We sell robot kits and their parts through hobby and school dealers. They ask for a small servo robot arm with a claw that bolts to our walking and tracked robots.

1. Powered shoulder and elbow, both pitching, and a powered claw. Shoulder and elbow turn at least 80° each way from straight, at 300°/s or more without load.
2. Reach at least 200 mm from shoulder axis to fingertips. Lift 100 g in the claw at full reach, and hold it through a lesson.
3. The claw holds anything from a playing card to a 45 mm block, with at least 15 N from each jaw.
4. A jammed joint must neither burn out nor lose its setting. The arm may sink when switched off.
5. At most 310 mm long when straight, 120 mm wide with the claw open, and 400 g.
6. The robot offers our usual face: four M3 holes on a 14 mm circle round an 8 mm hole. The claw must come off at the same face, so that a wrist-roll unit can later make this a four-axis kit.
7. The robot supplies 6 to 7.4 V, 2 A for each drive, and 500 to 2,500 µs pulses, through three-way headers at 2.54 mm.
8. The servo is to be our own, since we will also sell it singly: standard 40.5 × 20 mm body, 25-tooth 5.9 mm spline with M3 screw and, where it has ears, holes at 48.5 × 10 mm.
9. Indoor use, dry. Fluff and grit must stay out of the gears.
10. 2,000 arms a year. It is a middle-priced kit, so cost matters, but not above working well. Dealers repair it with hand tools.

We have sheet metal, machining, moulding and assembly shops, and regular suppliers of castings, gears, springs, electronics, printed parts, rubber, heat treatment and finishes.

**Design reasoning**

**What the shoulder has to carry**

The hard case is the arm held out straight with 100 g in the jaws. I set 76 mm from shoulder to elbow, 52 mm from elbow to the claw's face and 98 mm from there to the fingertips. That gives 226 mm of reach. The load sits about 208 mm out.

My mass estimates are 119 g for the upper arm, 37 g for the forearm bracket and 129 g for the claw with its servo. At 38, 93 and 158 mm from the shoulder they give 0.28 N m. Leads of 20 g at about 100 mm add 0.02 N m, and the payload adds 0.1 × 9.81 × 0.208 = 0.20 N m. The shoulder therefore holds about 0.50 N m, and the elbow about half of that.

**Where the elbow's drive sits**

A belt from a servo at the root would take weight off the arm. But the elbow servo weighs about 52 g with its centre 66 mm out, so it costs only 0.034 N m. That does not pay for pulleys and a tensioner. I put both pitch servos end to end in the upper arm, 15 mm apart, under one folded bridge.

Each joint then needs a bracket. One cheek on the horn would be lightest, but a 10 N side knock at the fingertips, 150 mm from the elbow, puts 1.5 N m across the output shaft. Its bearings are 15 mm apart, so each would see 100 N. I straddle the servo instead: one cheek on the splined horn, the other on an acetal idler disc that runs on a stub of the bottom cover. The supports are then about 43 mm apart and see about 35 N.

The same U-bracket serves root and forearm. It is 2 mm 5052 sheet, 56 mm wide and 25 mm deep, with 52 mm inside: the 40 mm case plus 6 mm each side for horn and disc. At 1.5 N m the horn cheek bends with about 10 MPa through its holes. At 4,000 a year I have it laser-cut, bent and anodised, which needs no press tool. The holes for the horn's and disc's screws are countersunk while the sheet is flat. The bridge is 1.5 mm sheet, made the same way, but its screw holes lie close to the bends and are drilled afterwards.

**262 to 1 in a 20 mm case**

I buy a 17 × 18 mm motor. Its usual winding, 16,500 rpm free at 7.4 V, would leave 306°/s at the joint on a 6 V supply, before gear drag. So I have it wound with about 7% fewer turns of thicker wire: 17,700 rpm free, and 7.2 mN m at the 1.94 A that the board allows it. With 262:1 and about 72% through the gears, the output gives 1.36 N m at stall and 405°/s free.

Three stages would need 6.4:1 each. A 10-tooth last pinion of module 0.4 would drive a 64-tooth wheel, 25.6 mm across, and the gear room is 18.1 mm wide. So I use four: 9:51, 12:48, 10:35 and 13:43. The output wheel is then 17.4 mm over its tips. The three gears between motor and output turn on two fixed pins, one in line with the motor on a small tower over its pinion, so the train folds back on itself.

At stall the last mesh carries 1.36 / 0.0086 = 158 N. On a 3.1 mm face that is roughly 320 MPa by a simple tooth sum, and more where the stress gathers at the root, so plastic is out. The motor's pinion and the first wheel are brass, and the other gears are steel. Wheels one and two are hobbed separately and pressed on knurled pinions, because a hob cannot run out against a wheel. Gear three and the output gear are each metal injection moulded in one piece with drawn root radii, since a press joint is a poor place for 0.45 N m.

The output runs in two 6 × 10 × 2.5 mm ball bearings. The middle pin puts about 165 N on the cover. A bare 2 mm pin would press on the plastic with 165 / (2 × 2.9) = 28 MPa; a 5.5 mm brass bush brings that down to about 13 MPa.

The case is glass-filled PA6 in three mouldings with stepped joints, held by four long screws. At 6,000 servos a year, moulds are the clear choice. They ask for 0.6° of draft and thin, even walls.

**Feeling position and surviving a jam**

A potentiometer under the output gear has its flatted shaft pressed into the gear, so it reads the output without play. Its 330° track covers more than the joint's working travel.

The board reads motor current and limits it to 1.94 A from the first moment. At that the motor makes 1.94² × 3.1 = 12 W, far too much for a closed plastic case. After 2 s the board cuts back to 0.77 A, which is 1.8 W. At rest that still holds 2.86 mN m × 262 = 0.75 N m. Lifting against gear friction it gives 0.75 × 0.72 = 0.54 N m. There is no brake, since the arm may sink without power.

**Jaws that stay parallel**

Pivoted fingers are simpler. But 72 mm fingers opened round a 45 mm block stand at about 18° each, and at a friction of 0.3 anything beyond 17° squeezes the block out. So the jaws slide on a rail.

A two-armed crank of 16.5 mm radius pulls both jaws through links of 27 mm. In line, they leave 52 mm between the fingertips. The jaws meet after 105° of crank, and 9° more takes up play and spring. The linkage is weakest near mid-stroke, where the jaw moves 19.6 mm per radian: 1.36 / (2 × 0.0196) = 35 N at each jaw's rivet.

The pull and the grip act on opposite sides of the rail, so the jaw tends to cock and bind. I lengthen its guide from 19.5 to about 31 mm with a runner under the floor. The left and right runners lie at different heights, so they pass. The jaws are acetal, hollow with 2.2 mm walls, on a greased rail that is one piece with the PA6-GF30 frame. I let each jaw stand toed in by the 0.6° draft; a grip brings the faces parallel.

The claw's servo hangs by its ears under the frame's 3 mm floor. Two M3 bolts on the 14 mm circle hold the frame to the forearm, which is where the wrist-roll unit will go.

**Leads**

Each servo has its own three-wire lead, run outside the structure with slack at the joints. The claw's lead is tied in a hank in the forearm and plugs into an extension, so the claw comes off without cutting wire. Three plugs end at the root.

**Putting it together**

Motor, potentiometer and board go in from below, and the gears from above, then the cover with its felt ring. Crank, links and jaws are riveted on the bench, where an anvil reaches every tail, then slid onto the rail from one end. The claw servo comes up from below into the crank. Then come the bridge, horns and discs, the root's bracket and the finished forearm, and last the plugs and tie. All but the rivets, press fits, soldered joints and a glued lead clip comes apart with a screwdriver and spanner.

**Against the brief**

- Travel: met, 90° each way. Free speed: met at 7.4 V on the motor's rating, 405°/s. At 6 V it falls to 405 × 6 / 7.4 = 328°/s before gear drag, so it may miss there and is to be tested. Whether gear drag takes less than the 8% to spare must be measured at 6 V.
- Reach: met, 226 mm.
- Payload: holding is met on torque, 0.50 N m against 0.75. Lifting is to be tested: the shoulder gives 1.36 N m for 2 s, but only 0.54 after the cut-back, a thin margin on estimated masses. Motor heat over a lesson is to be tested.
- Work size: 45 mm is met, with 52 mm open. Full force on a card is to be tested, because the jaws' spring may use up all of the 9°.
- Grip of 15 N: to be tested. With the motor's usual winding I would expect 18 N at the worst place with grease at 7.4 V, so 18 × 6 / 7.4 = 14.6 N at 6 V, which just misses. The winding with fewer turns lifts that to 14.6 / 0.93 = 15.7 N, only 5% over the need on a guessed friction, so the grip must be measured at 6 V. Dry, it is only about 8 N even at 7.4 V. The rail must be kept greased. After the cut-back each rivet still gets 0.75 / (2 × 0.0196) = 19 N, which should keep a 15 N grip once made; measure that too.
- Jam: the current cut-back protects the motor, subject to test. Keeping the setting: met. At stall each of the four 2 mm horn screws must hold 1.36 / (4 × 0.007) = 49 N. Under a flat head only friction would hold that, and the screw might slip 0.1 mm in its hole, or 0.8° at the joint. Working load asks only 18 N. So these screws are countersunk into the cheek, and their cones take up the play. A 45° flank turns 49 N sideways into at most 49 N of pull, and over 2.4 mm of full thread in the horn that is 49 / (π × 2 × 2.4) = 3 MPa. The plastic spline in horn and crank takes 1.36 / 0.0028 = 486 N on 25 flanks of about 0.3 × 2.3 mm, or 28 MPa, against roughly 100 MPa for damp PA6-GF30. The bracket still slides on across the horn.
- Size: met, 278 mm long and about 106 mm wide. Mass: about 350 g estimated, to be weighed.
- Mounting faces: met, M3 holes on a 14 mm circle round 8 mm at root and claw. Servo standard: met, 40.5 × 20 mm body, 25-tooth 5.9 mm spline with M3, ear holes at 48.5 × 10 mm. Supply: the three-way 2.54 mm plugs fit, but the 2 A isn't shown yet. At 7.4 V the stalled motor alone would take 7.4 / 3.1 = 2.4 A, so the board limits it to 1.94 A, which leaves 2 - 1.94 = 0.06 A for the board itself and for the error of its current reading. Both must be added up, and the limit lowered if they come to more. Limit and signal: to be tested on the programmed board.
- Dust: closed case with stepped joints, to be tested. It has no sealing rating, and the upper output bearing has no shield. So a felt ring 1 mm thick closes the cover's 8 mm opening round the 6 mm shaft, where 1.4 mm is free between bearing and horn.
- Repair with hand tools: met for changing whole servos and brackets. The riveted linkage is replaced whole, and a new motor needs soldering.
- Cost: not costed; parts, moulds and assembly must be priced before release.

Three weak spots remain. I estimate 0.9° of gear backlash, which is 226 × 0.0157 = 3.5 mm at the fingertips from the shoulder alone. The jaws see up to an estimated 52 MPa at stall, against a yield of 65 MPa for acetal. Fatigue and creep under repeated, long grips must still be worked out, and the walls thickened if they fall short. And near full opening crank and links lie almost in line, so a jam there loads the links far more than a grip on work of up to 45 mm. This stays open until a sum shows that links and rivets bear it, or the board lowers its current limit there.

design.py (build123d, millimetres) builds the pieces and their assembly, and ends with product, the parts list, where each made piece names the folder of its shop programs. Its other words: bodies: what moves as one, the first standing still; joins: how the copies of a body hold; joints: a tree, each at 0 in the pose drawn; loops: pins that close a linkage; couples: gears, screws, belts and cables; cables: drawn only; order: each copy with the way it comes from, and how far; show: about six seconds of the product at work; stands: false if it is held, hung or bolted down; mounted: what a wall, door or bench holds; set: formed after fitting; carries: the load of its use; yearly: how many are made in a year; spec: the ratings, loads, sizes and flows of such a product; drives: what moves each axis; tools: tool points with their payload; tolerances: datums, sizes and fits that matter, by piece. Part 1 of 2:

FILE: design.py
"""Servo robot arm with a parallel claw: shoulder, elbow and claw, each worked by the maker's own geared servo.
The wrist-roll unit of the four-axis kit is not fitted; it bolts between forearm and claw."""
import math

from build123d import *


# Arm
AXIS_HEIGHT = 56.8
UPPER_ARM = 76  # shoulder to elbow
ELBOW_DROOP = 18
PITCH_TRAVEL = 90  # each way from straight
DRAFT, LEAD_IN = 0.6, 0.3

# U-brackets
U_SHEET, U_BEND = 2, 2
U_WIDTH, U_DEPTH, U_REACH = 56, 25, 52
HORN_CIRCLE, CENTRE_HOLE = 14, 8  # the standard face of a 25T disc horn
M3_HOLE, M3_CORE, M2_HOLE, M2_PILOT = 3.2, 2.5, 2.2, 1.6
CHEEK_HOLES, WEB_HOLES, TIE_HOLE = (19, 36), 18, 3
CHEEK_SINK = 3.8  # the cheek screws' 90 degree heads lie flush

# Bridge
BRIDGE_SHEET, BRIDGE_BEND = 1.5, 1.5
BRIDGE_LENGTH, BRIDGE_TOP, BRIDGE_FOOT = 44, 12, -11
BRIDGE_EYE, BRIDGE_TIE_HOLES = 5.5, 19

# Servo case: z runs along the output shaft from the bottom face, x from the shaft toward the motor
CASE_L, CASE_W, CASE_H = 40.5, 20, 40
CASE_CORNER, CASE_CHAMFER = 1.5, 1
CASE_MID = (CASE_L - CASE_W) / 2
SCREW_INSET = 2.4
CASE_SCREWS = [(CASE_MID + i * (CASE_L / 2 - SCREW_INSET), j * (CASE_W / 2 - SCREW_INSET)) for i in (-1, 1) for j in (-1, 1)]
LOWER_SEAM, UPPER_SEAM, LIP, SEAM_PLAY = 3, 27, 0.8, 0.05
FLOOR, DECK_UNDER, DECK_TOP, CEILING = 1.3, 23.9, 25.4, 38.8
MOTOR_ROOM, GEAR_ROOM = 8.65, 9.05  # half widths inside
HEAD_RECESS, HEAD_RECESS_D = 1.7, 4
NOTCH_W, NOTCH_FOOT, NOTCH_TOP = 5, 6, 9.4
LEAD_Z = (NOTCH_FOOT + NOTCH_TOP) / 2
RIBS, RIB_T, RIB_TIP = (-2.9, 14.2), 1.3, 7.2  # the board lies on their ends
TOWER_D, TOWER_BORE, ROOF_D, ROOF_UNDER, ROOF_TOP = 6.8, 4.4, 4.2, 27.8, 29.6
STUB_D, STUB_COLLAR, STUB_PILOT = 6, 8.5, 1.8
DIMPLES, DIMPLE_D, DIMPLE_DEPTH = [(12, -4), (12, 4)], 1.6, 0.5
EAR_SPAN, EAR_W, EAR_T, EAR_CORNER = 54.5, 18.5, 3, 2.5  # standard-size servo
EAR_HOLES = [(CASE_MID + i * 48.5 / 2, j * 10 / 2) for i in (-1, 1) for j in (-1, 1)]  # standard-size servo: 48.5 x 10
EAR_HOLE, EAR_SLOT, GUSSET_T, GUSSET_L, GUSSET_H = 3.6, 2.2, 1.2, 4, 2.5
STEP_X, STEP_DROP = 22.5, 1.5
BLIND_PILOT, PILOT_WAIST = 10.4, (UPPER_SEAM + CASE_H) / 2

# Gear train, 262 : 1, from the motor outward: module, pinion teeth, wheel teeth, profile shift
STAGES = [(0.3, 9, 51, 0.5), (0.3, 12, 48, 0.4), (0.4, 10, 35, 0.4), (0.4, 13, 43, 0.6)]
PRESSURE_ANGLE, ADDENDUM, BACKLASH = 20, 0.9, 0.025  # short tips keep a land on the pinions; the backlash comes off each tooth
WHEEL_ROOT, PINION_ROOT = 0.24, 0.14  # root radii of the moulded teeth; the hob rounds the others
CENTRES = [m * (a + b) / 2 for m, a, b, _ in STAGES]
MIDDLE_X = CENTRES[3]
MOTOR_X = MIDDLE_X + CENTRES[0]
# Compound gears, greased: underside, wheel's face width, overall length
GEARS = {1: (26.3, 1.2, 5.4), 2: (29.7, 1.8, 4.6), 3: (31.8, 2.3, 5.8)}
SEATS, KNURL_PRESS = {1: 3, 2: 3.2}, 0.05  # the wheels' bores, and how far the pinions' knurls stand over them
PIN_D, PIN_BORE, BUSH_BORE, EDGE = 2, 2.03, 2.01, 0.15  # reamed bores
# At stall the middle pin bends with 510 MPa, and bears with 64 N on the deck and 165 N on the cover: 9 and 13 MPa in their seats
MIDDLE_PIN_Z, MIDDLE_PIN_L, TOWER_PIN_Z, TOWER_PIN_L = 24.7, 15.8, 28.4, 9.8  # DIN 5402 needle rollers
BUSH_D, BUSH_L, BUSH_BOSS, BUSH_PROUD, BUSH_PRESS = 5.5, 1.5, 8.5, 0.1, 0.06
COVER_BUSH_L, COVER_BUSH_Z, COVER_BUSH_CHAMFER = 2.9, 37.7, 0.5  # the chamfer clears the output gear's teeth
TOWER_BOSS, TOWER_BOSS_Z = 4.2, 34.4
BEARING_BORE, BEARING_D, BEARING_W, INNER_RING = 6, 10, 2.5, 7.2  # MR106
LOWER_BEARING_Z, UPPER_BEARING_Z, END_PLAY = DECK_TOP - BEARING_W, 37.9, 0.25
BEARING_BOSS, BEARING_LEDGE, BOSS_TOP = 12.6, 8, 41.5
FELT_D, FELT_BORE, FELT_T = BEARING_LEDGE + BUSH_PRESS, BEARING_BORE + 0.04, 1
FELT_Z = UPPER_BEARING_Z + BEARING_W + END_PLAY
OUTPUT_Z, OUTPUT_FACE, OUTPUT_SHOULDER = 34.4, 3.1, 6.7
SPLINE_D, SPLINE_ROOT, SPLINE_TEETH, SPLINE_PLAY = 5.9, 5.3, 25, 0.04  # 25T servo spline
SPLINE_FOOT, SPLINE_TOP, SPLINE_THREAD, OUTPUT_CORE = 41.7, 44.7, 6, 9
SOCKET_W, SOCKET_L, SOCKET_DEPTH, BLADE_PRESS = 1.5, 4, 2.5, 0.06  # the potentiometer's acetal blade is pressed in

# Motor, potentiometer and board
MOTOR_D, MOTOR_L, MOTOR_SHAFT, MOTOR_PINION_Z, MOTOR_PINION_L = 17, 18, 1, 25.6, 2
MOTOR_SCREWS, MOTOR_THREAD, MOTOR_THREAD_L, MOTOR_HOLE = [(MOTOR_X, -5.5), (MOTOR_X, 5.5)], 1.6, 2.2, 1.8
MOTOR_TAGS, TAG_D, TAG_HOLE = [(MOTOR_X, -5.5), (MOTOR_X, 5.5)], 1.1, 1.3
POT_D, POT_H, POT_TOP, POT_SCREW_X, POT_BOSS, POT_EAR_T, POT_SHAFT = 11, 4.5, 21.7, 7.8, 4.2, 1, 3
POT_FOOT, POT_PILOT = POT_TOP - POT_H, 5.7
POT_LUGS, LUG_L = [(1, y) for y in (-2.2, 0, 2.2)], 2.5
BOARD_HALF, BOARD_T, BOARD_NIP, MOTOR_PLAY = 8.7, 1.6, 0.04, 0.2
BOARD_TOP = LOWER_SEAM + LIP + BOARD_T
LEAD_PADS, LEAD_HOLE, POT_HOLE = [(-3.5, y) for y in (-2.2, 0, 2.2)], 0.9, 0.7

# Horn and idler disc
DISC_D, DISC_WEB, DISC_RIM, DISC_HUB, DISC_BOSS, DISC_CHAMFER = 20, 2, 1.4, 9.4, 4.4, 0.4
HORN_TOP = CASE_H + (U_WIDTH - 2 * U_SHEET - CASE_H) / 2
DISC_T = 4.2
IDLER_PLAY, IDLER_RECESS, IDLER_SCREW_L = 0.15, 0.5, 5

# Claw: x runs forward from its mounting face, z along its servo's shaft
CLAW_FLOOR, RIM_TOP, RIM_FOOT, RIM_T, RIM_R, RIM_X = 3, 5, -3, 2.5, 51, 49
RAIL_X, RAIL_T, RAIL_TOP, RAIL_FOOT, RAIL_L = 48, 2.6, 10.5, -8, 103
RAIL_HEAD, RAIL_LIP = 3, 1.4  # the head overhangs the front, and guides the jaws close under the links
RAIL_BACK, RAIL_FRONT, LIP_UNDER = RAIL_X - RAIL_T / 2, RAIL_X + RAIL_T / 2, RAIL_TOP - RAIL_HEAD
RIM_BLEND, RAMP_BLEND = 0.7, 6
BLOCK_L, BLOCK_W, BLOCK_H, BLOCK_WALL, BACK_WALL, WELL_W = 11, 50, 20, 2.3, 3, 21
TRAP_W, TRAP_RIB, NUT_SINK = 5.7, 1.3, 1.2  # traps for M3 hexagons, 5.5 across flats
CRANK_X, CRANK_R, CRANK_ANGLE, LINK_L = 26, 16.5, 27, 27
OVERTRAVEL = 9  # the crank may turn so far past the jaws' meeting, to take up play and spring
CRANK_CLOCK = 4 * 360 / SPLINE_TEETH  # the crank sits four teeth round, so that mid-stroke is the servo's centre
FLOOR_EYE, FLOOR_EYE_D = (23.5, -32), 10
FLOOR_HOLES, FLOOR_HOLE_D = [(44, y) for y in (-19, 0, 19)], 2.5
WINDOW_PLAY = 0.3
CLAW_SERVO_Z = -CLAW_FLOOR / 2 - EAR_T - UPPER_SEAM
CRANK_TOP = CLAW_SERVO_Z + HORN_TOP
CRANK_HUB, CRANK_END, ARM_T, CRANK_HOLES, CRANK_HOLE_D = 13, 8, 3.5, 8, 1.5
LINK_W, LINK_T, LINK_BOW, LINK_PLAY = 9, 2, 5.5, 0.15
RIVET_HEAD, RIVET_HEAD_T, RIVET_DOME, RIVET_SHOULDER, RIVET_DIMPLE = 5.6, 1, 0.7, 4, 1.5
RIVET_SHANK, RIVET_TAIL, RIVET_TAIL_T, RIVET_HOLLOW, RIVET_HOLLOW_L = 3, 4.2, 0.4, 2, 1

# Jaw: y runs outward from its grip face
JAW_BACK, RAMP_TOP, RAMP_FOOT, FINGER_ROOT, FINGER_TIP = 44, 52, 62, 63.5, 98
JAW_W, SLIDER_Y, TIP_W, FINGER_H, JAW_WALL = 26, 6.5, 3.5, 21, 2.2
TAB_Y, TAB_W, TAB_BLEND = 16.5, 9, 3
TAB_UNDER_BLEND, HOLLOW_BLEND = 1.5, 3  # under the tab's root, and in the hollow's corner in front of the slot's head
CRANK_ROOM = 2.5  # the slider's upper corner is cut back for the crank's end
GROOVES, GROOVE_W, GROOVE_DEPTH, GROOVE_FLANK, GRIP_HOLE = (73, 87.5), 8, 2, 1.5, 2
FINGER_EYE, FINGER_EYE_D, FINGER_HOLE, FINGER_HOLE_D = (74, 10), 11, (86, 7), 2
SLIDE_PLAY, MOUTH_PLAY, GREASE_DEPTH, GREASE_W, SLOT_RELIEF = 0.1, 0.4, 0.5, 8, 0.8
FLARE_D, FLARE_L, FLARE_TAPER = 1.6, 10, 3
# Under the floor each jaw has a runner on the rail's back, which makes its guide 31 long; one passes over the other
RUNNER_X, RUNNER_REACH, RUNNER_TIP, HEEL_X = 37, 5.5, 5, 42
LEFT_RUNNER, RIGHT_RUNNER, SLIDER_FOOT = (-6.4, -3.8), (-10, -6.3), -12

# Leads
WIRE_D, POT_WIRE_D = 1.3, 0.9
PLUG_L, PLUG_W, PLUG_T, PLUG_PITCH = 14, 8, 2.6, 2.54  # three-way servo plug
CRIMP_L = 4  # how far each wire enters it
HEADER_L, HEADER_DROP, HEADER_PIN, HEADER_PIN_L = 3, 2.5, 0.64, 6  # the extension's pin end
RELIEF_L, RELIEF_SQUEEZE = 4.5, 0.5  # the notch pinches the rubber onto the wires


def level(z, way=1):
    """A sketch plane at that height, facing up or down."""
    return Plane((0, 0, z), (1, 0, 0), (0, 0, way))


def slope(height):
    """How far a drafted wall leans over that height."""
    return height * math.tan(math.radians(DRAFT))


def room(half, z):
    """The servo's inside: a long octagon, whose cut corners leave stock for the case screws."""
    k = half * math.tan(math.pi / 8)
    end = [(half, -k), (half, k), (k, half)]
    points = [(2 * CASE_MID + x, y) for x, y in [(k, -half), *end]] + [(-x, -y) for x, y in [(k, -half), *end]]
    return level(z) * Face(Wire.make_polygon(points))


def teeth(module, count, shift, z, radius=0):
    """Involute teeth, one of them on +x, with that radius in their roots."""
    a, pitch = math.radians(PRESSURE_ANGLE), module * count / 2
    base, tip, root = pitch * math.cos(a), pitch + module * (ADDENDUM + shift), pitch - module * (1.25 - shift)
    involute = lambda t: math.tan(t) - t
    half = lambda r: (math.pi / 2 + 2 * shift * math.tan(a) - BACKLASH / module) / count + involute(a) - involute(math.acos(min(base / r, 1)))
    at = lambda r, t: (r * math.cos(t), r * math.sin(t), z)
    foot, step, edges = math.sqrt(root * (root + 2 * radius)) if radius else max(base, root), 2 * math.pi / count, []
    heel = half(foot) + math.asin(radius / (root + radius))  # where the root circle begins
    for t in (k * step for k in range(count)):
        for side in (-1, 1):
            edges.append(Edge.make_three_point_arc(*(at(r, t + side * half(r)) for r in (foot, (foot + tip) / 2, tip))))
            if radius:
                edges.append(Edge.make_tangent_arc(at(root, t + side * heel), Vector(0, -side).rotate(Axis.Z, math.degrees(t + side * heel)), at(foot, t + side * half(foot))))
            elif root < base:
                edges.append(Edge.make_line(at(root, t + side * half(root)), at(base, t + side * half(root))))
        edges.append(Edge.make_three_point_arc(at(tip, t - half(tip)), at(tip, t), at(tip, t + half(tip))))
        edges.append(Edge.make_three_point_arc(at(root, t + heel), at(root, t + step / 2), at(root, t + step - heel)))
    return Face(Wire(edges))


def spline(z, play=0.0):
    tooth = [(SPLINE_ROOT, -0.38), (SPLINE_D, -0.12), (SPLINE_D, 0.12), (SPLINE_ROOT, 0.38)]  # diameter, and part of a pitch
    return Face(Wire.make_polygon([Vector((size + play) / 2, 0, z).rotate(Axis.Z, (k + part) * 360 / SPLINE_TEETH) for k in range(SPLINE_TEETH) for size, part in tooth]))


def tip_diameter(module, count, shift):
    return module * (count + 2 * ADDENDUM + 2 * shift)


def pinion_of(stage):
    module, count, _, shift = STAGES[stage]
    return module, count, shift


def wheel_of(stage):
    module, _, count, shift = STAGES[stage]
    return module, count, -shift


def discs(d, z, *centres, way=1):
    """Circles of one size at that height, for bosses and holes."""
    return [Face(Wire.make_circle(d / 2, Plane((x, y, z), (1, 0, 0), (0, 0, way)))) for x, y in centres or [(0, 0)]]


def lead_in(d, z, *centres, way=1, depth=LEAD_IN):
    """Chamfers the mouths of bores that run that way from that height."""
    extrude(discs(d + 2 * depth, z, *centres, way=way), depth, taper=45, mode=Mode.SUBTRACT)


def horn_holes(start):
    return [(HORN_CIRCLE / 2 * math.cos(math.radians(a)), HORN_CIRCLE / 2 * math.sin(math.radians(a))) for a in range(start, 360, 90)]


def horn_face(plane):
    """The holes that take a disc horn, by M3 screws or by tapping screws."""
    return [plane * f for f in discs(CENTRE_HOLE, 0) + discs(M3_HOLE, 0, *horn_holes(0)) + discs(M2_HOLE, 0, *horn_holes(45))]


# ---- Sheet pieces

def make_u_bracket():
    """The pivot is the y axis; the web lies toward -x."""
    with BuildPart() as bracket:
        with BuildSketch() as plan:
            with Locations((-U_REACH, 0)):
                Rectangle(U_REACH + U_DEPTH / 2, U_WIDTH, align=(Align.MIN, Align.CENTER))
            fillet(plan.vertices().group_by(Axis.X)[0], U_BEND + U_SHEET)
            with Locations((U_SHEET - U_REACH, 0)):
                RectangleRounded(2 * U_REACH, U_WIDTH - 2 * U_SHEET, U_BEND, align=(Align.MIN, Align.CENTER), mode=Mode.SUBTRACT)
        extrude(amount=U_DEPTH / 2, both=True)
        with BuildSketch(Plane.XZ):
            with Locations((-U_REACH, 0)):
                SlotCenterToCenter(2 * U_REACH, U_DEPTH)
        extrude(amount=U_WIDTH, both=True, mode=Mode.INTERSECT)
        cheek_holes = horn_face(Plane.XZ) + [Plane.XZ * f for f in discs(TIE_HOLE, 0, *((-x, 0) for x in CHEEK_HOLES))]
        extrude(cheek_holes, U_WIDTH, both=True, mode=Mode.SUBTRACT)
        for side in (-1, 1):  # countersunk from outside, so that the screws' cones leave no play
            add([Solid.make_cone(CHEEK_SINK / 2, M2_HOLE / 2, (CHEEK_SINK - M2_HOLE) / 2, Plane((x, side * U_WIDTH / 2, z), (1, 0, 0), (0, -side, 0)))
                 for x, z in horn_holes(45)], mode=Mode.SUBTRACT)
        web = Plane.YZ.offset(-U_REACH)
        extrude(horn_face(web) + [web * f for f in discs(TIE_HOLE, 0, (-WEB_HOLES, 0), (WEB_HOLES, 0))], U_SHEET, mode=Mode.SUBTRACT)
    return bracket.part


BRIDGE_SCREWS = [(i * (UPPER_ARM / 2 - x), y) for i in (-1, 1) for x, y in CASE_SCREWS[2:]]


def make_bridge():
    """A channel over both pitch servos, held by their inner corner screws; its flanges spring to the cases' height."""
    with BuildPart() as bridge:
        with BuildSketch(Plane.YZ) as section:
            with Locations((0, BRIDGE_TOP)):
                Rectangle(CASE_H + 2 * BRIDGE_SHEET, BRIDGE_TOP - BRIDGE_FOOT, align=(Align.CENTER, Align.MAX))
            fillet(section.vertices().group_by(Axis.Y)[-1], BRIDGE_BEND + BRIDGE_SHEET)
            with Locations((0, BRIDGE_TOP - BRIDGE_SHEET)):
                RectangleRounded(CASE_H, CASE_H, BRIDGE_BEND, align=(Align.CENTER, Align.MAX), mode=Mode.SUBTRACT)
        extrude(amount=BRIDGE_LENGTH / 2, both=True)
        fillet(bridge.edges().filter_by(Axis.Y).group_by(Axis.Z)[0], BRIDGE_BEND)
        with BuildSketch(Plane.XZ):
            Circle(BRIDGE_EYE / 2)
            with Locations((-BRIDGE_TIE_HOLES, 0), (BRIDGE_TIE_HOLES, 0)):
                Circle(TIE_HOLE / 2)
            with Locations(*BRIDGE_SCREWS):
                Circle(M2_HOLE / 2)
        extrude(amount=CASE_H, both=True, mode=Mode.SUBTRACT)
    return bridge.part


# ---- Servo case

def make_middle_case():
    """Motor room below the deck, gear bed above it"""
    with BuildPart() as case:
        with BuildSketch(level(LOWER_SEAM)):
            with Locations((CASE_MID, 0)):
                RectangleRounded(CASE_L, CASE_W, CASE_CORNER)
        extrude(amount=UPPER_SEAM - LOWER_SEAM, taper=DRAFT)
        extrude(room(GEAR_ROOM - SEAM_PLAY, UPPER_SEAM), LIP)
        extrude(room(GEAR_ROOM - SEAM_PLAY - LIP, DECK_TOP), CASE_H, mode=Mode.SUBTRACT)
        depth = DECK_UNDER - LOWER_SEAM
        extrude(room(MOTOR_ROOM + slope(depth), LOWER_SEAM), depth, taper=DRAFT, mode=Mode.SUBTRACT)
        # bosses for the lower bearing and the potentiometer's screw, and the ribs that set the board's height
        extrude(discs(BEARING_BOSS, POT_TOP), DECK_UNDER - POT_TOP)
        extrude(discs(POT_BOSS, DECK_UNDER, (POT_SCREW_X, 0), way=-1), DECK_UNDER - POT_FOOT - POT_EAR_T, taper=DRAFT)
        with BuildSketch(level(DECK_UNDER, -1)):
            with Locations(*((x, side * (RIB_TIP + GEAR_ROOM + 0.2) / 2) for x in RIBS for side in (-1, 1))):
                Rectangle(RIB_T, GEAR_ROOM + 0.2 - RIB_TIP)
        extrude(amount=DECK_UNDER - BOARD_TOP, taper=DRAFT)
        # the tower over the motor pinion carries the second pin, and is open toward the first wheel
        extrude(discs(TOWER_D, DECK_TOP, (MOTOR_X, 0)), ROOF_TOP - DECK_TOP, taper=DRAFT)
        extrude(discs(tip_diameter(*wheel_of(0)) + 0.4, ROOF_TOP, (MIDDLE_X, 0), way=-1), ROOF_TOP - DECK_TOP, taper=DRAFT, mode=Mode.SUBTRACT)
        extrude(discs(ROOF_D, ROOF_UNDER, (MOTOR_X, 0)), ROOF_TOP - ROOF_UNDER)
        extrude(discs(TOWER_BORE, DECK_UNDER, (MOTOR_X, 0)), ROOF_UNDER - DECK_UNDER, mode=Mode.SUBTRACT)
        extrude(discs(PIN_D, TOWER_PIN_Z, (MOTOR_X, 0)), TOWER_PIN_L, mode=Mode.SUBTRACT)
        extrude(discs(BUSH_BOSS, DECK_TOP, (MIDDLE_X, 0)), MIDDLE_PIN_Z + BUSH_L - BUSH_PROUD - DECK_TOP)
        extrude(discs(BUSH_D, MIDDLE_PIN_Z, (MIDDLE_X, 0)), BUSH_L, mode=Mode.SUBTRACT)
        extrude(discs(BEARING_D, LOWER_BEARING_Z), BEARING_W, mode=Mode.SUBTRACT)
        extrude(discs(BEARING_LEDGE, POT_TOP), DECK_TOP - POT_TOP, mode=Mode.SUBTRACT)
        extrude(discs(M2_PILOT + 0.05, POT_FOOT + POT_EAR_T, (POT_SCREW_X, 0)), POT_PILOT, taper=DRAFT, mode=Mode.SUBTRACT)
        extrude(discs(MOTOR_HOLE, DECK_UNDER, *MOTOR_SCREWS), DECK_TOP - DECK_UNDER, mode=Mode.SUBTRACT)
        lead_in(BEARING_D, DECK_TOP, way=-1)
        lead_in(BEARING_LEDGE, POT_TOP)
        lead_in(TOWER_BORE, DECK_UNDER, (MOTOR_X, 0))
        lead_in(BUSH_D, MIDDLE_PIN_Z + BUSH_L - BUSH_PROUD, (MIDDLE_X, 0), way=-1, depth=EDGE)
        lead_in(PIN_D, ROOF_TOP, (MOTOR_X, 0), way=-1, depth=EDGE)
        # screw holes, cored from both ends
        waist = (LOWER_SEAM + UPPER_SEAM) / 2
        for z, way in ((LOWER_SEAM, 1), (UPPER_SEAM, -1)):
            extrude(discs(M2_HOLE + 0.1, z, *CASE_SCREWS, way=way), waist - LOWER_SEAM, taper=DRAFT, mode=Mode.SUBTRACT)
        with BuildSketch(level(LOWER_SEAM)):
            with Locations((-CASE_W / 2, 0)):
                Rectangle(3, NOTCH_W + 2 * slope(NOTCH_TOP - LOWER_SEAM))
        extrude(amount=NOTCH_TOP - LOWER_SEAM, taper=DRAFT, mode=Mode.SUBTRACT)
    return case.part


def top_cover(eared):
    with BuildPart() as cover:
        with BuildSketch(level(UPPER_SEAM)):
            with Locations((CASE_MID, 0)):
                RectangleRounded(CASE_L, CASE_W, CASE_CORNER)
        extrude(amount=CASE_H - UPPER_SEAM, taper=DRAFT)
        chamfer(cover.faces().sort_by(Axis.Z)[-1].edges(), CASE_CHAMFER)
        extrude(room(GEAR_ROOM, UPPER_SEAM), CEILING - UPPER_SEAM, taper=DRAFT, mode=Mode.SUBTRACT)
        if eared:
            ear_top = UPPER_SEAM + EAR_T
            with BuildSketch(level(UPPER_SEAM)):
                with Locations((CASE_MID, 0)):
                    RectangleRounded(EAR_SPAN, EAR_W, EAR_CORNER)
                    Rectangle(CASE_L - 1, CASE_W, mode=Mode.SUBTRACT)
                with Locations(*EAR_HOLES):
                    Circle(EAR_HOLE / 2, mode=Mode.SUBTRACT)
                with Locations(*((CASE_MID + math.copysign(EAR_SPAN / 2, x), y) for x, y in EAR_HOLES)):
                    Rectangle(2 * EAR_T, EAR_SLOT, mode=Mode.SUBTRACT)
            extrude(amount=EAR_T)
            with BuildSketch(Plane.XZ):
                for way in (-1, 1):
                    wall = CASE_MID + way * (CASE_L / 2 - 0.5)
                    Polygon(*[(wall, ear_top), (wall + way * GUSSET_L, ear_top), (wall, ear_top + GUSSET_H)][::way], align=None)
            extrude(amount=GUSSET_T / 2, both=True)
            # the top steps down over the motor end
            extrude(Face(room(GEAR_ROOM + 0.3, CEILING - STEP_DROP).outer_wire()).split(Plane.YZ.offset(STEP_X - 1), Keep.TOP), STEP_DROP)
            with BuildSketch(Plane.XZ):
                Polygon((STEP_X, CASE_H), (STEP_X + STEP_DROP, CASE_H - STEP_DROP), (CASE_L, CASE_H - STEP_DROP), (CASE_L, CASE_H), align=None)
            extrude(amount=CASE_W, both=True, mode=Mode.SUBTRACT)
        # seats of the upper bearing, the middle pin's bush and the tower pin
        with BuildSketch(level(UPPER_BEARING_Z)):
            Circle(BEARING_BOSS / 2)
            SlotCenterPoint((MIDDLE_X / 2, 0), (MIDDLE_X, 0), BUSH_BOSS)
        extrude(amount=BOSS_TOP - UPPER_BEARING_Z)
        extrude(discs(BEARING_D, UPPER_BEARING_Z), BEARING_W + END_PLAY, mode=Mode.SUBTRACT)
        extrude(discs(BEARING_LEDGE, UPPER_BEARING_Z), CASE_W, mode=Mode.SUBTRACT)
        extrude(discs(BUSH_D, COVER_BUSH_Z, (MIDDLE_X, 0)), COVER_BUSH_L, mode=Mode.SUBTRACT)
        extrude(discs(TOWER_BOSS, CEILING, (MOTOR_X, 0), way=-1), CEILING - TOWER_BOSS_Z, taper=DRAFT)
        extrude(discs(PIN_D, TOWER_PIN_Z, (MOTOR_X, 0)), TOWER_PIN_L + END_PLAY, mode=Mode.SUBTRACT)
        lead_in(BEARING_D, UPPER_BEARING_Z)
        lead_in(BUSH_D, UPPER_BEARING_Z, (MIDDLE_X, 0))
        lead_in(PIN_D, TOWER_BOSS_Z, (MOTOR_X, 0))
        for z, way, depth in [(UPPER_SEAM, 1, BLIND_PILOT)] if eared else [(UPPER_SEAM, 1, PILOT_WAIST - UPPER_SEAM), (CASE_H, -1, CASE_H - PILOT_WAIST)]:
            extrude(discs(M2_PILOT + 0.05, z, *CASE_SCREWS, way=way), depth, taper=DRAFT, mode=Mode.SUBTRACT)
    return cover.part


def make_top_cover():
    return top_cover(eared=False)


def make_eared_cover():
    return top_cover(eared=True)


IDLER_Z = CASE_H - HORN_TOP  # the idler disc's outer face
STUB_END = IDLER_Z + IDLER_RECESS - IDLER_PLAY


def bottom_cover(stub):
    """Its lip locates it in the middle case, and nips the board against the ribs there."""
    with BuildPart() as cover:
        with BuildSketch(level(LOWER_SEAM, -1)):
            with Locations((CASE_MID, 0)):
                RectangleRounded(CASE_L, CASE_W, CASE_CORNER)
        extrude(amount=LOWER_SEAM, taper=DRAFT)
        chamfer(cover.faces().sort_by(Axis.Z)[0].edges(), CASE_CHAMFER)
        lip = MOTOR_ROOM + slope(DECK_UNDER - LOWER_SEAM) - SEAM_PLAY
        extrude(room(lip, LOWER_SEAM), LIP + BOARD_NIP)
        extrude(room(lip - LIP, FLOOR), CASE_W, mode=Mode.SUBTRACT)
        with BuildSketch(level(LOWER_SEAM)):  # a tongue shuts the notch under the strain relief
            with Locations((-(CASE_W / 2 + lip) / 2, 0)):
                Rectangle(CASE_W / 2 - lip - 2 * SEAM_PLAY, NOTCH_W - 2 * SEAM_PLAY)
        extrude(amount=NOTCH_FOOT - LOWER_SEAM)
        with BuildSketch():  # the screw heads lie sunk in the corners
            with Locations(*((x + math.copysign(HEAD_RECESS_D / 2, x), y + math.copysign(HEAD_RECESS_D / 2, y)) for x, y in CASE_SCREWS[:2 if stub else 4])):
                RectangleRounded(2 * HEAD_RECESS_D, 2 * HEAD_RECESS_D, HEAD_RECESS_D / 2)
        extrude(amount=HEAD_RECESS, mode=Mode.SUBTRACT)
        extrude(discs(M2_HOLE, 0, *CASE_SCREWS), LOWER_SEAM, mode=Mode.SUBTRACT)
        if stub:
            extrude(discs(STUB_COLLAR, 0), IDLER_Z + DISC_T + IDLER_PLAY)
            extrude(discs(STUB_D, 0), STUB_END)
            chamfer(cover.faces().sort_by(Axis.Z)[0].edges(), LEAD_IN)
            extrude(discs(STUB_PILOT, STUB_END), IDLER_SCREW_L + 0.5, mode=Mode.SUBTRACT)
            extrude(discs(DIMPLE_D, 0, *DIMPLES), DIMPLE_DEPTH, mode=Mode.SUBTRACT)
    return cover.part


def make_stub_cover():
    return bottom_cover(stub=True)


def make_bottom_cover():
    return bottom_cover(stub=False)


# ---- Gear train

def wheel(n):
    face, seat = GEARS[n][1], SEATS[n]
    with BuildPart() as gear:
        extrude(teeth(*wheel_of(n - 1), 0), face, dir=(0, 0, 1))
        extrude(discs(seat, 0), face, mode=Mode.SUBTRACT)
        lead_in(seat, face, way=-1, depth=EDGE)
    return gear.part


def pinion(n):
    """Its knurled seat lies under the root of its teeth, so that the hob runs clear."""
    _, face, length = GEARS[n]
    with BuildPart() as gear:
        extrude(discs(SEATS[n] + KNURL_PRESS, 0), face)
        chamfer(gear.faces().sort_by(Axis.Z)[0].edges(), EDGE)
        extrude(teeth(*pinion_of(n), face), length - face, dir=(0, 0, 1))
        extrude(discs(PIN_BORE, 0), length, mode=Mode.SUBTRACT)
    return gear.part


def make_first_wheel():
    return wheel(1)


def make_second_wheel():
    return wheel(2)


def make_first_pinion():
    return pinion(1)


def make_second_pinion():
    return pinion(2)


def third_gear(bore):
    """Wheel and pinion in one, for the 0.45 N m between them at stall."""
    _, face, length = GEARS[3]
    with BuildPart() as gear:
        extrude(teeth(*wheel_of(2), 0, WHEEL_ROOT), face, dir=(0, 0, 1))
        extrude(teeth(*pinion_of(3), face, PINION_ROOT), length - face, dir=(0, 0, 1))
        extrude(discs(bore, 0), length, mode=Mode.SUBTRACT)
    return gear.part


def make_third_gear():
    return third_gear(PIN_BORE)


def output_blank(stock):
    """Gear, journals and spline in one, with stock on the journals; the socket below drives the potentiometer."""
    with BuildPart() as gear:
        extrude(teeth(*wheel_of(3), OUTPUT_Z, WHEEL_ROOT), OUTPUT_FACE, dir=(0, 0, 1))
        extrude(discs(OUTPUT_SHOULDER, OUTPUT_Z, way=-1), OUTPUT_Z - DECK_TOP, taper=DRAFT)
        extrude(discs(BEARING_BORE + 2 * stock, DECK_TOP), -BEARING_W)
        chamfer(gear.faces().sort_by(Axis.Z)[0].edges(), LEAD_IN + stock)
        extrude(discs(OUTPUT_SHOULDER, OUTPUT_Z), UPPER_BEARING_Z - OUTPUT_Z)
        extrude(discs(BEARING_BORE + 2 * stock, UPPER_BEARING_Z), BEARING_W + 0.3)
        extrude(discs(SPLINE_D + 0.05, UPPER_BEARING_Z), SPLINE_FOOT - UPPER_BEARING_Z)
        extrude(spline(SPLINE_FOOT), SPLINE_TOP - SPLINE_FOOT, dir=(0, 0, 1))
        extrude(discs(M3_CORE - 0.1, SPLINE_TOP, way=-1), OUTPUT_CORE, taper=DRAFT, mode=Mode.SUBTRACT)
        with BuildSketch(level(LOWER_BEARING_Z)):
            SlotOverall(SOCKET_L, SOCKET_W)
        extrude(amount=SOCKET_DEPTH, mode=Mode.SUBTRACT)
        with BuildSketch(level(LOWER_BEARING_Z)):
            SlotOverall(SOCKET_L + 2 * EDGE, SOCKET_W + 2 * EDGE)
        extrude(amount=EDGE, taper=45, mode=Mode.SUBTRACT)
    return gear.part


def make_output_gear():
    blank = output_blank(0)
    with BuildPart() as gear:
        add(blank)
        extrude(discs(M3_CORE, SPLINE_TOP), -SPLINE_THREAD - 1.5, mode=Mode.SUBTRACT)
        extrude(discs(3, SPLINE_TOP), -SPLINE_THREAD, mode=Mode.SUBTRACT)  # M3 for the horn's screw
    return gear.part


def bush(length, outer_chamfer=0):
    """It spreads the middle pin's load in the plastic, and is pressed in to the floor of its seat."""
    with BuildPart() as sleeve:
        extrude(discs(BUSH_D + BUSH_PRESS, 0), length)
        chamfer(sleeve.edges().filter_by(GeomType.CIRCLE).sort_by(Axis.Z)[-1], EDGE)
        if outer_chamfer:
            chamfer(sleeve.edges().filter_by(GeomType.CIRCLE).sort_by(Axis.Z)[0], outer_chamfer)
        extrude(discs(BUSH_BORE, 0), length, mode=Mode.SUBTRACT)
    return sleeve.part


def make_pin_bush():
    return bush(BUSH_L)


def make_cover_bush():
    return bush(COVER_BUSH_L, COVER_BUSH_CHAMFER)


def make_board():
    """The bare board; it is fitted with its parts toward the bottom cover."""
    with BuildPart() as board:
        extrude(room(BOARD_HALF, 0), BOARD_T)
        extrude(discs(TAG_HOLE, 0, *MOTOR_TAGS) + discs(LEAD_HOLE, 0, *LEAD_PADS) + discs(POT_HOLE, 0, *POT_LUGS), BOARD_T, mode=Mode.SUBTRACT)
    return board.part


# ---- Horn, idler disc, crank and link: z = 0 is the outer face, but the link's underside

def cheek_disc(splined):
    with BuildPart() as disc:
        extrude(discs(DISC_D, 0, way=-1), DISC_T, taper=DRAFT)
        chamfer(disc.faces().sort_by(Axis.Z)[-1].edges(), DISC_CHAMFER)
        with BuildSketch(level(-DISC_T)):  # cored between hub, bosses and rim
            Circle(DISC_D / 2 - DISC_RIM)
            Circle(DISC_HUB / 2, mode=Mode.SUBTRACT)
            Rectangle(DISC_D, DISC_BOSS, rotation=45, mode=Mode.SUBTRACT)
            Rectangle(DISC_D, DISC_BOSS, rotation=-45, mode=Mode.SUBTRACT)
        extrude(amount=DISC_T - DISC_WEB, mode=Mode.SUBTRACT)
        extrude(discs(M2_PILOT, 0, *horn_holes(45)), -DISC_T, mode=Mode.SUBTRACT)
        extrude(discs(M3_HOLE if splined else STUB_D + 2 * IDLER_PLAY, 0), -DISC_T, mode=Mode.SUBTRACT)
        if splined:
            lead_in(SPLINE_ROOT - EDGE, -DISC_T, depth=2 * LEAD_IN)
            extrude(spline(SPLINE_TOP - HORN_TOP, SPLINE_PLAY), DISC_T, dir=(0, 0, -1), mode=Mode.SUBTRACT)
        else:
            lead_in(STUB_D + 2 * IDLER_PLAY, -DISC_T)
            extrude(discs(CENTRE_HOLE, 0), -IDLER_RECESS, mode=Mode.SUBTRACT)
    return disc.part


def make_horn():
    return cheek_disc(splined=True)


def make_idler_disc():
    return cheek_disc(splined=False)


def make_crank():
    with BuildPart() as crank:
        lean = math.asin((CRANK_HUB - CRANK_END) / 2 / CRANK_R)
        flank = [(x + d / 2 * math.sin(lean), d / 2 * math.cos(lean)) for x, d in ((0, CRANK_HUB), (CRANK_R, CRANK_END))]
        half = [(x, -y) for x, y in flank] + flank[::-1]
        with BuildSketch(level(0, -1)):
            Polygon(*half, *((-x, -y) for x, y in half), align=None)
            Circle(CRANK_HUB / 2)
            with Locations((-CRANK_R, 0), (CRANK_R, 0)):
                Circle(CRANK_END / 2)
        extrude(amount=ARM_T, taper=DRAFT)
        extrude(discs(DISC_HUB, -ARM_T), ARM_T - DISC_T)
        extrude(discs(M3_HOLE, 0) + discs(RIVET_SHANK + 0.1, 0, (-CRANK_R, 0), (CRANK_R, 0)) + discs(CRANK_HOLE_D, 0, (-CRANK_HOLES, 0), (CRANK_HOLES, 0)), -DISC_T, mode=Mode.SUBTRACT)
        lead_in(SPLINE_ROOT - EDGE, -DISC_T, depth=2 * LEAD_IN)
        extrude(spline(SPLINE_TOP - HORN_TOP, SPLINE_PLAY), DISC_T, dir=(0, 0, -1), mode=Mode.SUBTRACT)
    return crank.part


def make_link():
    """From the crank's pivot at the origin to the jaw's on +x, bowed round the crank's screw."""
    with BuildPart() as link:
        with BuildSketch():
            SlotArc(Edge.make_three_point_arc((0, 0), (LINK_L / 2, -LINK_BOW), (LINK_L, 0)), LINK_W)
            with Locations((0, 0), (LINK_L, 0)):
                Circle(RIVET_SHOULDER / 2 + 0.1, mode=Mode.SUBTRACT)
        extrude(amount=LINK_T, dir=(0, 0, 1))
        chamfer(link.faces().sort_by(Axis.Z)[-1].edges(), LEAD_IN)
    return link.part


RIVET_GRIP = LINK_T + 2 * LINK_PLAY


def make_pivot_rivet():
    """As set: the link runs on the shoulder, and the hollow tail is rolled over under the crank or tab."""
    top, tail = RIVET_GRIP + RIVET_HEAD_T, -ARM_T - RIVET_TAIL_T
    with BuildPart() as rivet:
        with BuildSketch(Plane.XZ) as section:
            Polygon((0, tail + RIVET_HOLLOW_L), (RIVET_HOLLOW / 2, tail + RIVET_HOLLOW_L), (RIVET_HOLLOW / 2, tail), (RIVET_TAIL / 2, tail), (RIVET_TAIL / 2, -ARM_T),
                    (RIVET_SHANK / 2, -ARM_T), (RIVET_SHANK / 2, 0), (RIVET_SHOULDER / 2, 0), (RIVET_SHOULDER / 2, RIVET_GRIP), (RIVET_HEAD / 2, RIVET_GRIP),
                    (RIVET_HEAD / 2, top), (RIVET_DIMPLE / 2, top), (RIVET_DIMPLE / 2, RIVET_GRIP), (0, RIVET_GRIP), align=None)
            fillet(section.vertices().group_by(Axis.X)[-1].sort_by(Axis.Y)[-1], RIVET_DOME)
        revolve(axis=Axis.Z)
    return rivet.part


# ---- Claw

def on_floor(x, y):
    """Where a point of the claw's servo lies in the claw."""
    return CRANK_X - y, x


def rail_section():
    """In x and z. Its back is drafted from the floor, its front from under the lip."""
    back, front, lip = (lambda z: (RAIL_BACK + slope(abs(z)), z)), (lambda z: (RAIL_FRONT - slope(LIP_UNDER - z), z)), RAIL_FRONT + RAIL_LIP
    return Face(Wire.make_polygon([back(RAIL_FOOT), front(RAIL_FOOT), front(LIP_UNDER), (lip, LIP_UNDER), (lip - slope(RAIL_HEAD), RAIL_TOP), back(RAIL_TOP), back(0)]))


def wrist_holes():
    """The 25T disc horn face. Its upper and lower holes are open, so that their screws drop into the well"""
    with BuildSketch(Plane.YZ, mode=Mode.PRIVATE) as holes:
        Circle(CENTRE_HOLE / 2)
        with Locations((-HORN_CIRCLE / 2, 0), (HORN_CIRCLE / 2, 0)):
            Circle(M3_HOLE / 2)
        for way in (-1, 1):
            SlotCenterPoint((0, way * BLOCK_H / 2), (0, way * HORN_CIRCLE / 2), M3_HOLE)
    return holes.sketch


def key_holes():
    """Through them a key reaches the screws of a wrist-roll horn"""
    return [Plane.YZ * f for f in discs(M3_HOLE, 0, *horn_holes(0)[1::2])]


def make_claw_frame():
    horn_holes_in_wall = wrist_holes()
    with BuildPart() as frame:
        extrude(Plane.XZ * rail_section(), RAIL_L / 2, both=True)  # the rail that the jaws slide on
        chamfer(frame.faces().filter_by(Axis.Y).edges(), LEAD_IN)
        with BuildSketch(Plane.YZ.offset(RIM_X)) as section:  # floor and rim
            side = lambda z, floor: [(RIM_R - slope(abs(z)), z), (RIM_R - RIM_T + slope(abs(z)), z), (RIM_R - RIM_T, floor), (0, floor)]
            Polygon((RIM_R, 0), *side(RIM_TOP, CLAW_FLOOR / 2), *side(RIM_FOOT, -CLAW_FLOOR / 2)[::-1], align=None)
            fillet(section.vertices().filter_by(lambda v: v.X > 0 and v.Y > 0), RIM_BLEND)
        revolve(axis=Axis((RIM_X, 0, 0), (0, 0, 1)), revolution_arc=180)
        for way in (-1, 1):
            with BuildSketch(level(0, way)):  # mounting block
                with Locations((RIM_X, 0)):
                    Circle(RIM_R - 0.4)
                Rectangle(2 * BLOCK_L, BLOCK_W, mode=Mode.INTERSECT)
            extrude(amount=BLOCK_H / 2, taper=DRAFT)
            with BuildSketch(level(way * BLOCK_H / 2, -way)):  # a well, in which two ribs hold the wrist screws' heads
                with Locations(((BACK_WALL + BLOCK_L - BLOCK_WALL) / 2, 0)):
                    Rectangle(BLOCK_L - BLOCK_WALL - BACK_WALL, WELL_W)
                    with GridLocations(0, TRAP_W + TRAP_RIB, 1, 2):
                        Rectangle(BLOCK_L, TRAP_RIB, mode=Mode.SUBTRACT)
            extrude(amount=BLOCK_H / 2, taper=DRAFT, mode=Mode.SUBTRACT)
        split(bisect_by=Plane.YZ, keep=Keep.TOP)
        with BuildSketch(level(-BLOCK_H / 2)):  # the block is cored from below
            near, far, front = WELL_W / 2 + BLOCK_WALL, BLOCK_W / 2 - BLOCK_WALL, BLOCK_L - BLOCK_WALL
            Polygon((BLOCK_WALL, near), (front, near), (front, far), (2 * BLOCK_WALL + 1, far), (BLOCK_WALL, (near + far) / 2 - 1), align=None)
            mirror(about=Plane.XZ)
        extrude(amount=BLOCK_H - BLOCK_WALL, dir=(0, 0, 1), taper=DRAFT, mode=Mode.SUBTRACT)
        extrude(horn_holes_in_wall, BACK_WALL + slope(BLOCK_H), dir=(1, 0, 0), mode=Mode.SUBTRACT)
        extrude(key_holes(), BLOCK_L, mode=Mode.SUBTRACT)
        with BuildSketch(level(CLAW_FLOOR / 2, -1)):  # the ear screws' nuts lie sunk in the floor
            with Locations(*((x, -y) for x, y in (on_floor(*p) for p in EAR_HOLES))):
                RegularPolygon(TRAP_W / 2, 6, major_radius=False)
        extrude(amount=NUT_SINK, mode=Mode.SUBTRACT)
        with BuildSketch():  # window and holes for a standard-size servo
            with Locations(on_floor(CASE_MID, 0)):
                RectangleRounded(CASE_W + 2 * WINDOW_PLAY, CASE_L + 2 * WINDOW_PLAY, CASE_CORNER)
                SlotOverall(CASE_L + 2 * (GUSSET_L + WINDOW_PLAY), GUSSET_T + 2 * WINDOW_PLAY, rotation=90)
            with Locations(*(on_floor(*p) for p in EAR_HOLES)):
                Circle(M3_HOLE / 2)
            with Locations(*FLOOR_HOLES):
                Circle(FLOOR_HOLE_D / 2)
            with Locations(FLOOR_EYE):
                Circle(FLOOR_EYE_D / 2)
        extrude(amount=CLAW_FLOOR / 2, both=True, mode=Mode.SUBTRACT)
    return frame.part


def grip_line(y, inset=0):
    """The grip face from root to tip, or the wall's inside behind it."""
    return [p for x in GROOVES for p in ((x - GROOVE_W / 2 - inset, y), (x - GROOVE_W / 2 + GROOVE_FLANK - inset, y + GROOVE_DEPTH),
                                         (x + GROOVE_W / 2 - GROOVE_FLANK + inset, y + GROOVE_DEPTH), (x + GROOVE_W / 2 + inset, y))]


def jaw_hollow():
    """The room inside finger and slider, open to the outside."""
    back, tip, inner = RAIL_FRONT + RAIL_LIP + JAW_WALL, FINGER_TIP - JAW_WALL, FINGER_H / 2 - JAW_WALL
    with BuildPart() as hollow:
        with BuildSketch(Plane.XZ.offset(-JAW_W)) as side:
            rise = (RAMP_FOOT - 0.5 - back) * (CRANK_TOP - FINGER_H / 2) / (RAMP_FOOT - RAMP_TOP)
            Polygon((tip, inner), (RAMP_FOOT - 0.5, inner), (back, inner + rise), (back, -inner), (tip, -inner), align=None)
            fillet(side.vertices().sort_by(Axis.Y)[-1], HOLLOW_BLEND)
        extrude(amount=JAW_W, taper=DRAFT)
        with BuildSketch():
            Polygon((RAIL_X, SLIDER_Y + JAW_WALL), (RAMP_FOOT + JAW_WALL, SLIDER_Y + JAW_WALL), (FINGER_ROOT + JAW_WALL, JAW_WALL), *grip_line(JAW_WALL, 1),
                    (FINGER_TIP, JAW_WALL), (FINGER_TIP, JAW_W), (RAIL_X, JAW_W), align=None)
        extrude(amount=FINGER_H, both=True, mode=Mode.INTERSECT)
    return hollow.part


def toed_in(side):
    """A jaw stands turned about its rivet by the draft angle, tip and lower edge inward. A grip takes up the slide's play,
    and brings the faces parallel. Its slot, askew by as much, is moulded with parallel walls by two blades that pass each other"""
    return Pos(CRANK_X, side * TAB_Y, CRANK_TOP) * Rot(-side * DRAFT, 0, -side * DRAFT) * Pos(-CRANK_X, -side * TAB_Y, slope(JAW_W - TAB_Y) - CRANK_TOP)


def jaw_mouth():
    """The opening in the slider's back, which passes floor and rim."""
    with BuildPart() as mouth:
        with BuildSketch(Plane.XZ.offset(-JAW_W)):
            with Locations((RAIL_X, (RIM_TOP + RIM_FOOT) / 2)):
                Rectangle(2 * RAIL_T, RIM_TOP - RIM_FOOT + 2 * (MOUTH_PLAY + slope(JAW_W - SLIDER_Y)), align=(Align.MAX, Align.CENTER))
        extrude(amount=JAW_W - SLIDER_Y + 1, taper=DRAFT)
    return mouth.part


def slot_corner(x, z):
    """Where an edge of the rail lies in the jaw, at the middle of its guide."""
    return (toed_in(1).inverse() * Pos(x, (JAW_W - RUNNER_REACH) / 2, z)).position


SLOT_CORNERS = [slot_corner(RAIL_BACK, RAIL_FOOT - SLIDE_PLAY), slot_corner(RAIL_FRONT + RAIL_LIP + SLIDE_PLAY, RAIL_TOP + SLIDE_PLAY)]


def jaw_slot():
    """It follows the rail, has a grease pocket between its lands, and is relieved in the two corners where the blades meet"""
    with BuildPart() as slot:
        with BuildSketch(Plane(toed_in(1).inverse() * Plane.XZ.location)):
            add(rail_section())
            offset(amount=SLIDE_PLAY, kind=Kind.INTERSECTION)
        extrude(amount=2 * JAW_W, both=True)
        with BuildSketch(Plane.XZ):
            with Locations((RAIL_FRONT, 0)):
                Rectangle(2 * (GREASE_DEPTH + slope(JAW_W)), GREASE_W)
        extrude(amount=JAW_W + 1, dir=(0, 1, 0), taper=DRAFT)
        extrude([Plane.XZ * f for f in discs(SLOT_RELIEF, 0, *((p.X, p.Z) for p in SLOT_CORNERS))], 2 * JAW_W, both=True)
    return slot.part


def relief_flare():
    """The upper relief widens toward the outer end, where the rail's lip bears beside it in a grip"""
    head = SLOT_CORNERS[1]
    with BuildPart() as flare:
        with BuildSketch(Plane.XZ.offset(-JAW_W)):
            with Locations((head.X, head.Z)):
                Circle(FLARE_D / 2)
        extrude(amount=FLARE_L, taper=FLARE_TAPER)
    return flare.part


def runner_bar(low, high, back=RUNNER_X):
    """The drafted layer that a runner or its heel is cut from."""
    with BuildPart() as bar:
        with BuildSketch(Plane.XZ.offset(-JAW_W)):
            with Locations((back, low)):
                Rectangle(RAIL_X - back, high - low, align=Align.MIN)
        extrude(amount=JAW_W + RUNNER_REACH, taper=DRAFT)
    return bar.part


def runner(low, high):
    """Widest where it leaves the slider, to whose foot a heel ties it"""
    bar, heel = runner_bar(low, high), runner_bar(SLIDER_FOOT, high, HEEL_X)
    with BuildPart() as blade:
        add(heel)
        split(bisect_by=Plane.XZ.offset(-SLIDER_Y), keep=Keep.BOTTOM)
        add(bar)
        with BuildSketch():
            Polygon((RAIL_BACK - RUNNER_TIP, -RUNNER_REACH), (RAIL_BACK - LEAD_IN, -RUNNER_REACH), (RAIL_X, 1 - RUNNER_REACH), (RAIL_X, JAW_W),
                    (HEEL_X - LEAD_IN, JAW_W), (RUNNER_X, SLIDER_Y + 2), (RUNNER_X, SLIDER_Y - 2), align=None)
        extrude(amount=-FINGER_H, mode=Mode.INTERSECT)
    return blade.part


TAB_ROOT = (JAW_BACK, TAB_Y + TAB_W / 2)
JAW_OUTSIDE = [(FINGER_TIP, TIP_W), (RAMP_FOOT, JAW_W), (JAW_BACK + slope(JAW_W - TAB_Y), JAW_W), TAB_ROOT, (CRANK_X, TAB_Y + TAB_W / 2)]

def sliding_jaw(runner_level):
    rooms, blade = [jaw_hollow(), jaw_slot(), relief_flare(), jaw_mouth()], runner(*runner_level)
    tab_under = CRANK_TOP - ARM_T - 2 * slope(JAW_W - TAB_Y - RIVET_TAIL / 2)
    with BuildPart() as jaw:
        with BuildSketch(Plane.XZ.offset(-JAW_W)) as side:  # side view: finger, ramps, slider and tab
            Polygon((FINGER_TIP + 1, FINGER_H / 2), (RAMP_FOOT, FINGER_H / 2), (RAMP_TOP, CRANK_TOP), (CRANK_X - TAB_W, CRANK_TOP), (CRANK_X - TAB_W, tab_under),
                    (JAW_BACK + 0.2, tab_under), (JAW_BACK + 0.2, SLIDER_FOOT), (RAMP_TOP, SLIDER_FOOT), (RAMP_FOOT, -FINGER_H / 2), (FINGER_TIP + 1, -FINGER_H / 2), align=None)
            fillet(side.vertices().filter_by_position(Axis.X, RAMP_TOP - 1, RAMP_TOP + 1), RAMP_BLEND)
            fillet(side.vertices().sort_by_distance((JAW_BACK, tab_under))[0], TAB_UNDER_BLEND)
        extrude(amount=JAW_W, taper=DRAFT)
        with BuildSketch() as plan:
            Polygon((CRANK_X, TAB_Y - TAB_W / 2), (JAW_BACK, TAB_Y - TAB_W / 2), (JAW_BACK + slope(TAB_Y - SLIDER_Y), SLIDER_Y), (RAMP_FOOT, SLIDER_Y), (FINGER_ROOT, 0), *grip_line(0),
                    (FINGER_TIP - 0.5, 0), *JAW_OUTSIDE, align=None)
            fillet(plan.vertices().sort_by_distance(TAB_ROOT)[0], TAB_BLEND)
            with Locations((CRANK_X, TAB_Y)):
                Circle(TAB_W / 2)
        extrude(amount=FINGER_H, both=True, mode=Mode.INTERSECT)
        add(blade)
        add(rooms, mode=Mode.SUBTRACT)
        with BuildSketch(Plane((JAW_BACK, SLIDER_Y, tab_under - MOUTH_PLAY - SLIDE_PLAY), (1, 0, 0), (0, -slope(1), 1))):
            Polygon((-CRANK_ROOM, -1), (CRANK_ROOM, -1), (0, TAB_Y - TAB_W / 2 - SLIDER_Y - 0.1), align=None)
        extrude(amount=2 * ARM_T, mode=Mode.SUBTRACT)
        extrude(discs(FINGER_EYE_D, 0, FINGER_EYE) + discs(FINGER_HOLE_D, 0, FINGER_HOLE) + discs(RIVET_SHANK + 0.1, 0, (CRANK_X, TAB_Y)), FINGER_H, both=True, mode=Mode.SUBTRACT)
        extrude([Plane.XZ * f for f in discs(GRIP_HOLE, 0, *((x, 0) for x in GROOVES))], -SLIDER_Y, mode=Mode.SUBTRACT)
    return jaw.part


def make_left_jaw():
    return sliding_jaw(LEFT_RUNNER)


def make_right_jaw():
    left = sliding_jaw(RIGHT_RUNNER)
    with BuildPart() as jaw:
        add(left)
        mirror(about=Plane.XZ, mode=Mode.REPLACE)
    return jaw.part


# ---- Bought parts

def pan_screw(d, length, head, height, point=0.0, flange=0.0):
    """The head bears on z = 0; a tapping screw has a point."""
    tip = [(0.2, -length), (d / 2, point - length)] if point else [(d / 2 - 0.12 * d, -length), (d / 2, 0.12 * d - length)]
    seat = [(flange / 2, 0), (flange / 2, 0.5), (head / 2, 0.5)] if flange else [(head / 2, 0)]
    with BuildPart() as screw:
        with BuildSketch(Plane.XZ) as section:
            Polygon((0, -length), *tip, (d / 2, 0), *seat, (head / 2, height), (0, height), align=None)
            fillet(section.vertices().group_by(Axis.Y)[-1].sort_by(Axis.X)[-1], height / 2)
        revolve(axis=Axis.Z)
        with BuildSketch(level(height, -1)):  # cross recess
            Rectangle(0.55 * head, 0.13 * head)
            Rectangle(0.13 * head, 0.55 * head)
        extrude(amount=0.6 * height, mode=Mode.SUBTRACT)
    return screw.part


def make_tapping_screw(length):
    return pan_screw(2, length, 3.8, 1.66, point=1.6)


def make_m3_screw(length):
    return pan_screw(3, length, 5.6, 2.4)


def make_motor_screw():
    return pan_screw(MOTOR_THREAD, 3, 3.2, 1.3)


def make_wrist_screw():
    with BuildPart() as screw:
        extrude(discs(3, 0), -10)
        chamfer(screw.faces().sort_by(Axis.Z)[0].edges(), 0.35)
        with BuildSketch():
            RegularPolygon(5.5 / 2, 6, major_radius=False)
        extrude(amount=2)
    return screw.part


def make_idler_screw():
    return pan_screw(2.3, IDLER_SCREW_L, 5.2, 2.6, point=1.2, flange=7.2)


def make_cheek_screw():
    """A countersunk tapping screw, whose head is flush with z = 0."""
    with BuildPart() as screw:
        with BuildSketch(Plane.XZ):
            Polygon((0, -6), (0.2, -6), (1, -4.4), (1, 1 - CHEEK_SINK / 2), (CHEEK_SINK / 2, 0), (0, 0), align=None)
        revolve(axis=Axis.Z)
        with BuildSketch(level(0, -1)):  # cross recess
            Rectangle(1.8, 0.5)
            Rectangle(0.5, 1.8)
        extrude(amount=0.7, mode=Mode.SUBTRACT)
    return screw.part


def make_nut():
    with BuildPart() as nut:
        with BuildSketch():
            RegularPolygon(5.5 / 2, 6, major_radius=False)
        extrude(amount=2.4)
        extrude(discs(5.2, 0), 4)  # the collar with the nylon ring
        fillet(nut.faces().sort_by(Axis.Z)[-1].edges(), 0.4)
        extrude(discs(3, 0), 4, mode=Mode.SUBTRACT)
    return nut.part


def make_pin(length):
    with BuildPart() as pin:
        extrude(discs(PIN_D, 0), length)
        chamfer(pin.edges().filter_by(GeomType.CIRCLE), EDGE)
    return pin.part


def make_inner_ring():
    with BuildPart() as ring:
        extrude(discs(INNER_RING, 0), BEARING_W)
        extrude(discs(BEARING_BORE, 0), BEARING_W, mode=Mode.SUBTRACT)
    return ring.part


def make_outer_ring():
    """With its balls and cage, which lie back from the faces."""
    with BuildPart() as ring:
        extrude(discs(BEARING_D, 0), BEARING_W)
        extrude(discs(INNER_RING + 0.04, 0), BEARING_W, mode=Mode.SUBTRACT)
        extrude(discs(BEARING_D - 1.2, 0) + discs(BEARING_D - 1.2, BEARING_W, way=-1), 0.3, mode=Mode.SUBTRACT)
    return ring.part


def make_felt_ring():
    """It keeps fluff out of the upper bearing, which has no shield."""
    with BuildPart() as ring:
        extrude(discs(FELT_D, 0), FELT_T)
        extrude(discs(FELT_BORE, 0), FELT_T, mode=Mode.SUBTRACT)
    return ring.part


MOTOR_FOOT = DECK_UNDER - MOTOR_L


def make_motor():
    """Its nose centres it in the deck, and two screws draw its face against the deck. Its tags pass through the board."""
    with BuildPart() as motor:
        extrude(discs(MOTOR_D, MOTOR_FOOT), MOTOR_L)
        fillet(motor.edges().filter_by(GeomType.CIRCLE), 0.6)
        extrude(discs(TOWER_BORE - 0.03, DECK_UNDER), DECK_TOP - DECK_UNDER)
        extrude(discs(MOTOR_THREAD, DECK_UNDER, *((0, y) for _, y in MOTOR_SCREWS)), -MOTOR_THREAD_L, mode=Mode.SUBTRACT)
        extrude(discs(TOWER_BORE, MOTOR_FOOT), BOARD_TOP + MOTOR_PLAY - MOTOR_FOOT)
        extrude(discs(TAG_D, MOTOR_FOOT, *((0, y) for _, y in MOTOR_TAGS)), LOWER_SEAM + 0.2 - MOTOR_FOOT)
        extrude(discs(MOTOR_SHAFT + 0.04, MOTOR_FOOT + 1), CASE_H, mode=Mode.SUBTRACT)
    return motor.part


def make_motor_rotor():
    with BuildPart() as rotor:
        extrude(discs(MOTOR_SHAFT, MOTOR_FOOT + 1), MOTOR_PINION_Z - MOTOR_FOOT - 1)
        extrude(teeth(*pinion_of(0), MOTOR_PINION_Z), MOTOR_PINION_L, dir=(0, 0, 1))
    return rotor.part


LUG_FOOT = POT_FOOT - LUG_L


def make_potentiometer():
    with BuildPart() as pot:
        extrude(discs(POT_D, POT_TOP), -POT_H)
        with BuildSketch(level(POT_FOOT)):
            SlotCenterPoint((POT_SCREW_X / 2, 0), (POT_SCREW_X, 0), POT_BOSS)
            with Locations((POT_SCREW_X, 0)):
                Circle(M2_HOLE / 2, mode=Mode.SUBTRACT)
        extrude(amount=POT_EAR_T)
        extrude(discs(BEARING_LEDGE - 0.1, POT_TOP), 0.8)
        extrude(discs(POT_WIRE_D, LUG_FOOT, *POT_LUGS), LUG_L)
        extrude(discs(POT_SHAFT + 0.04, POT_FOOT + 1), POT_H, mode=Mode.SUBTRACT)
    return pot.part


def make_potentiometer_shaft():
    with BuildPart() as shaft:
        extrude(discs(POT_SHAFT, POT_FOOT + 1), LOWER_BEARING_Z + SOCKET_DEPTH - 0.3 - POT_FOOT - 1)
        with BuildSketch(level(LOWER_BEARING_Z - 0.2)):
            Rectangle(POT_D, POT_D)
            Rectangle(POT_D, SOCKET_W + BLADE_PRESS, mode=Mode.SUBTRACT)
        extrude(amount=POT_H, mode=Mode.SUBTRACT)
        chamfer(shaft.faces().sort_by(Axis.Z)[-1].edges().filter_by(Axis.X), LEAD_IN)
    return shaft.part
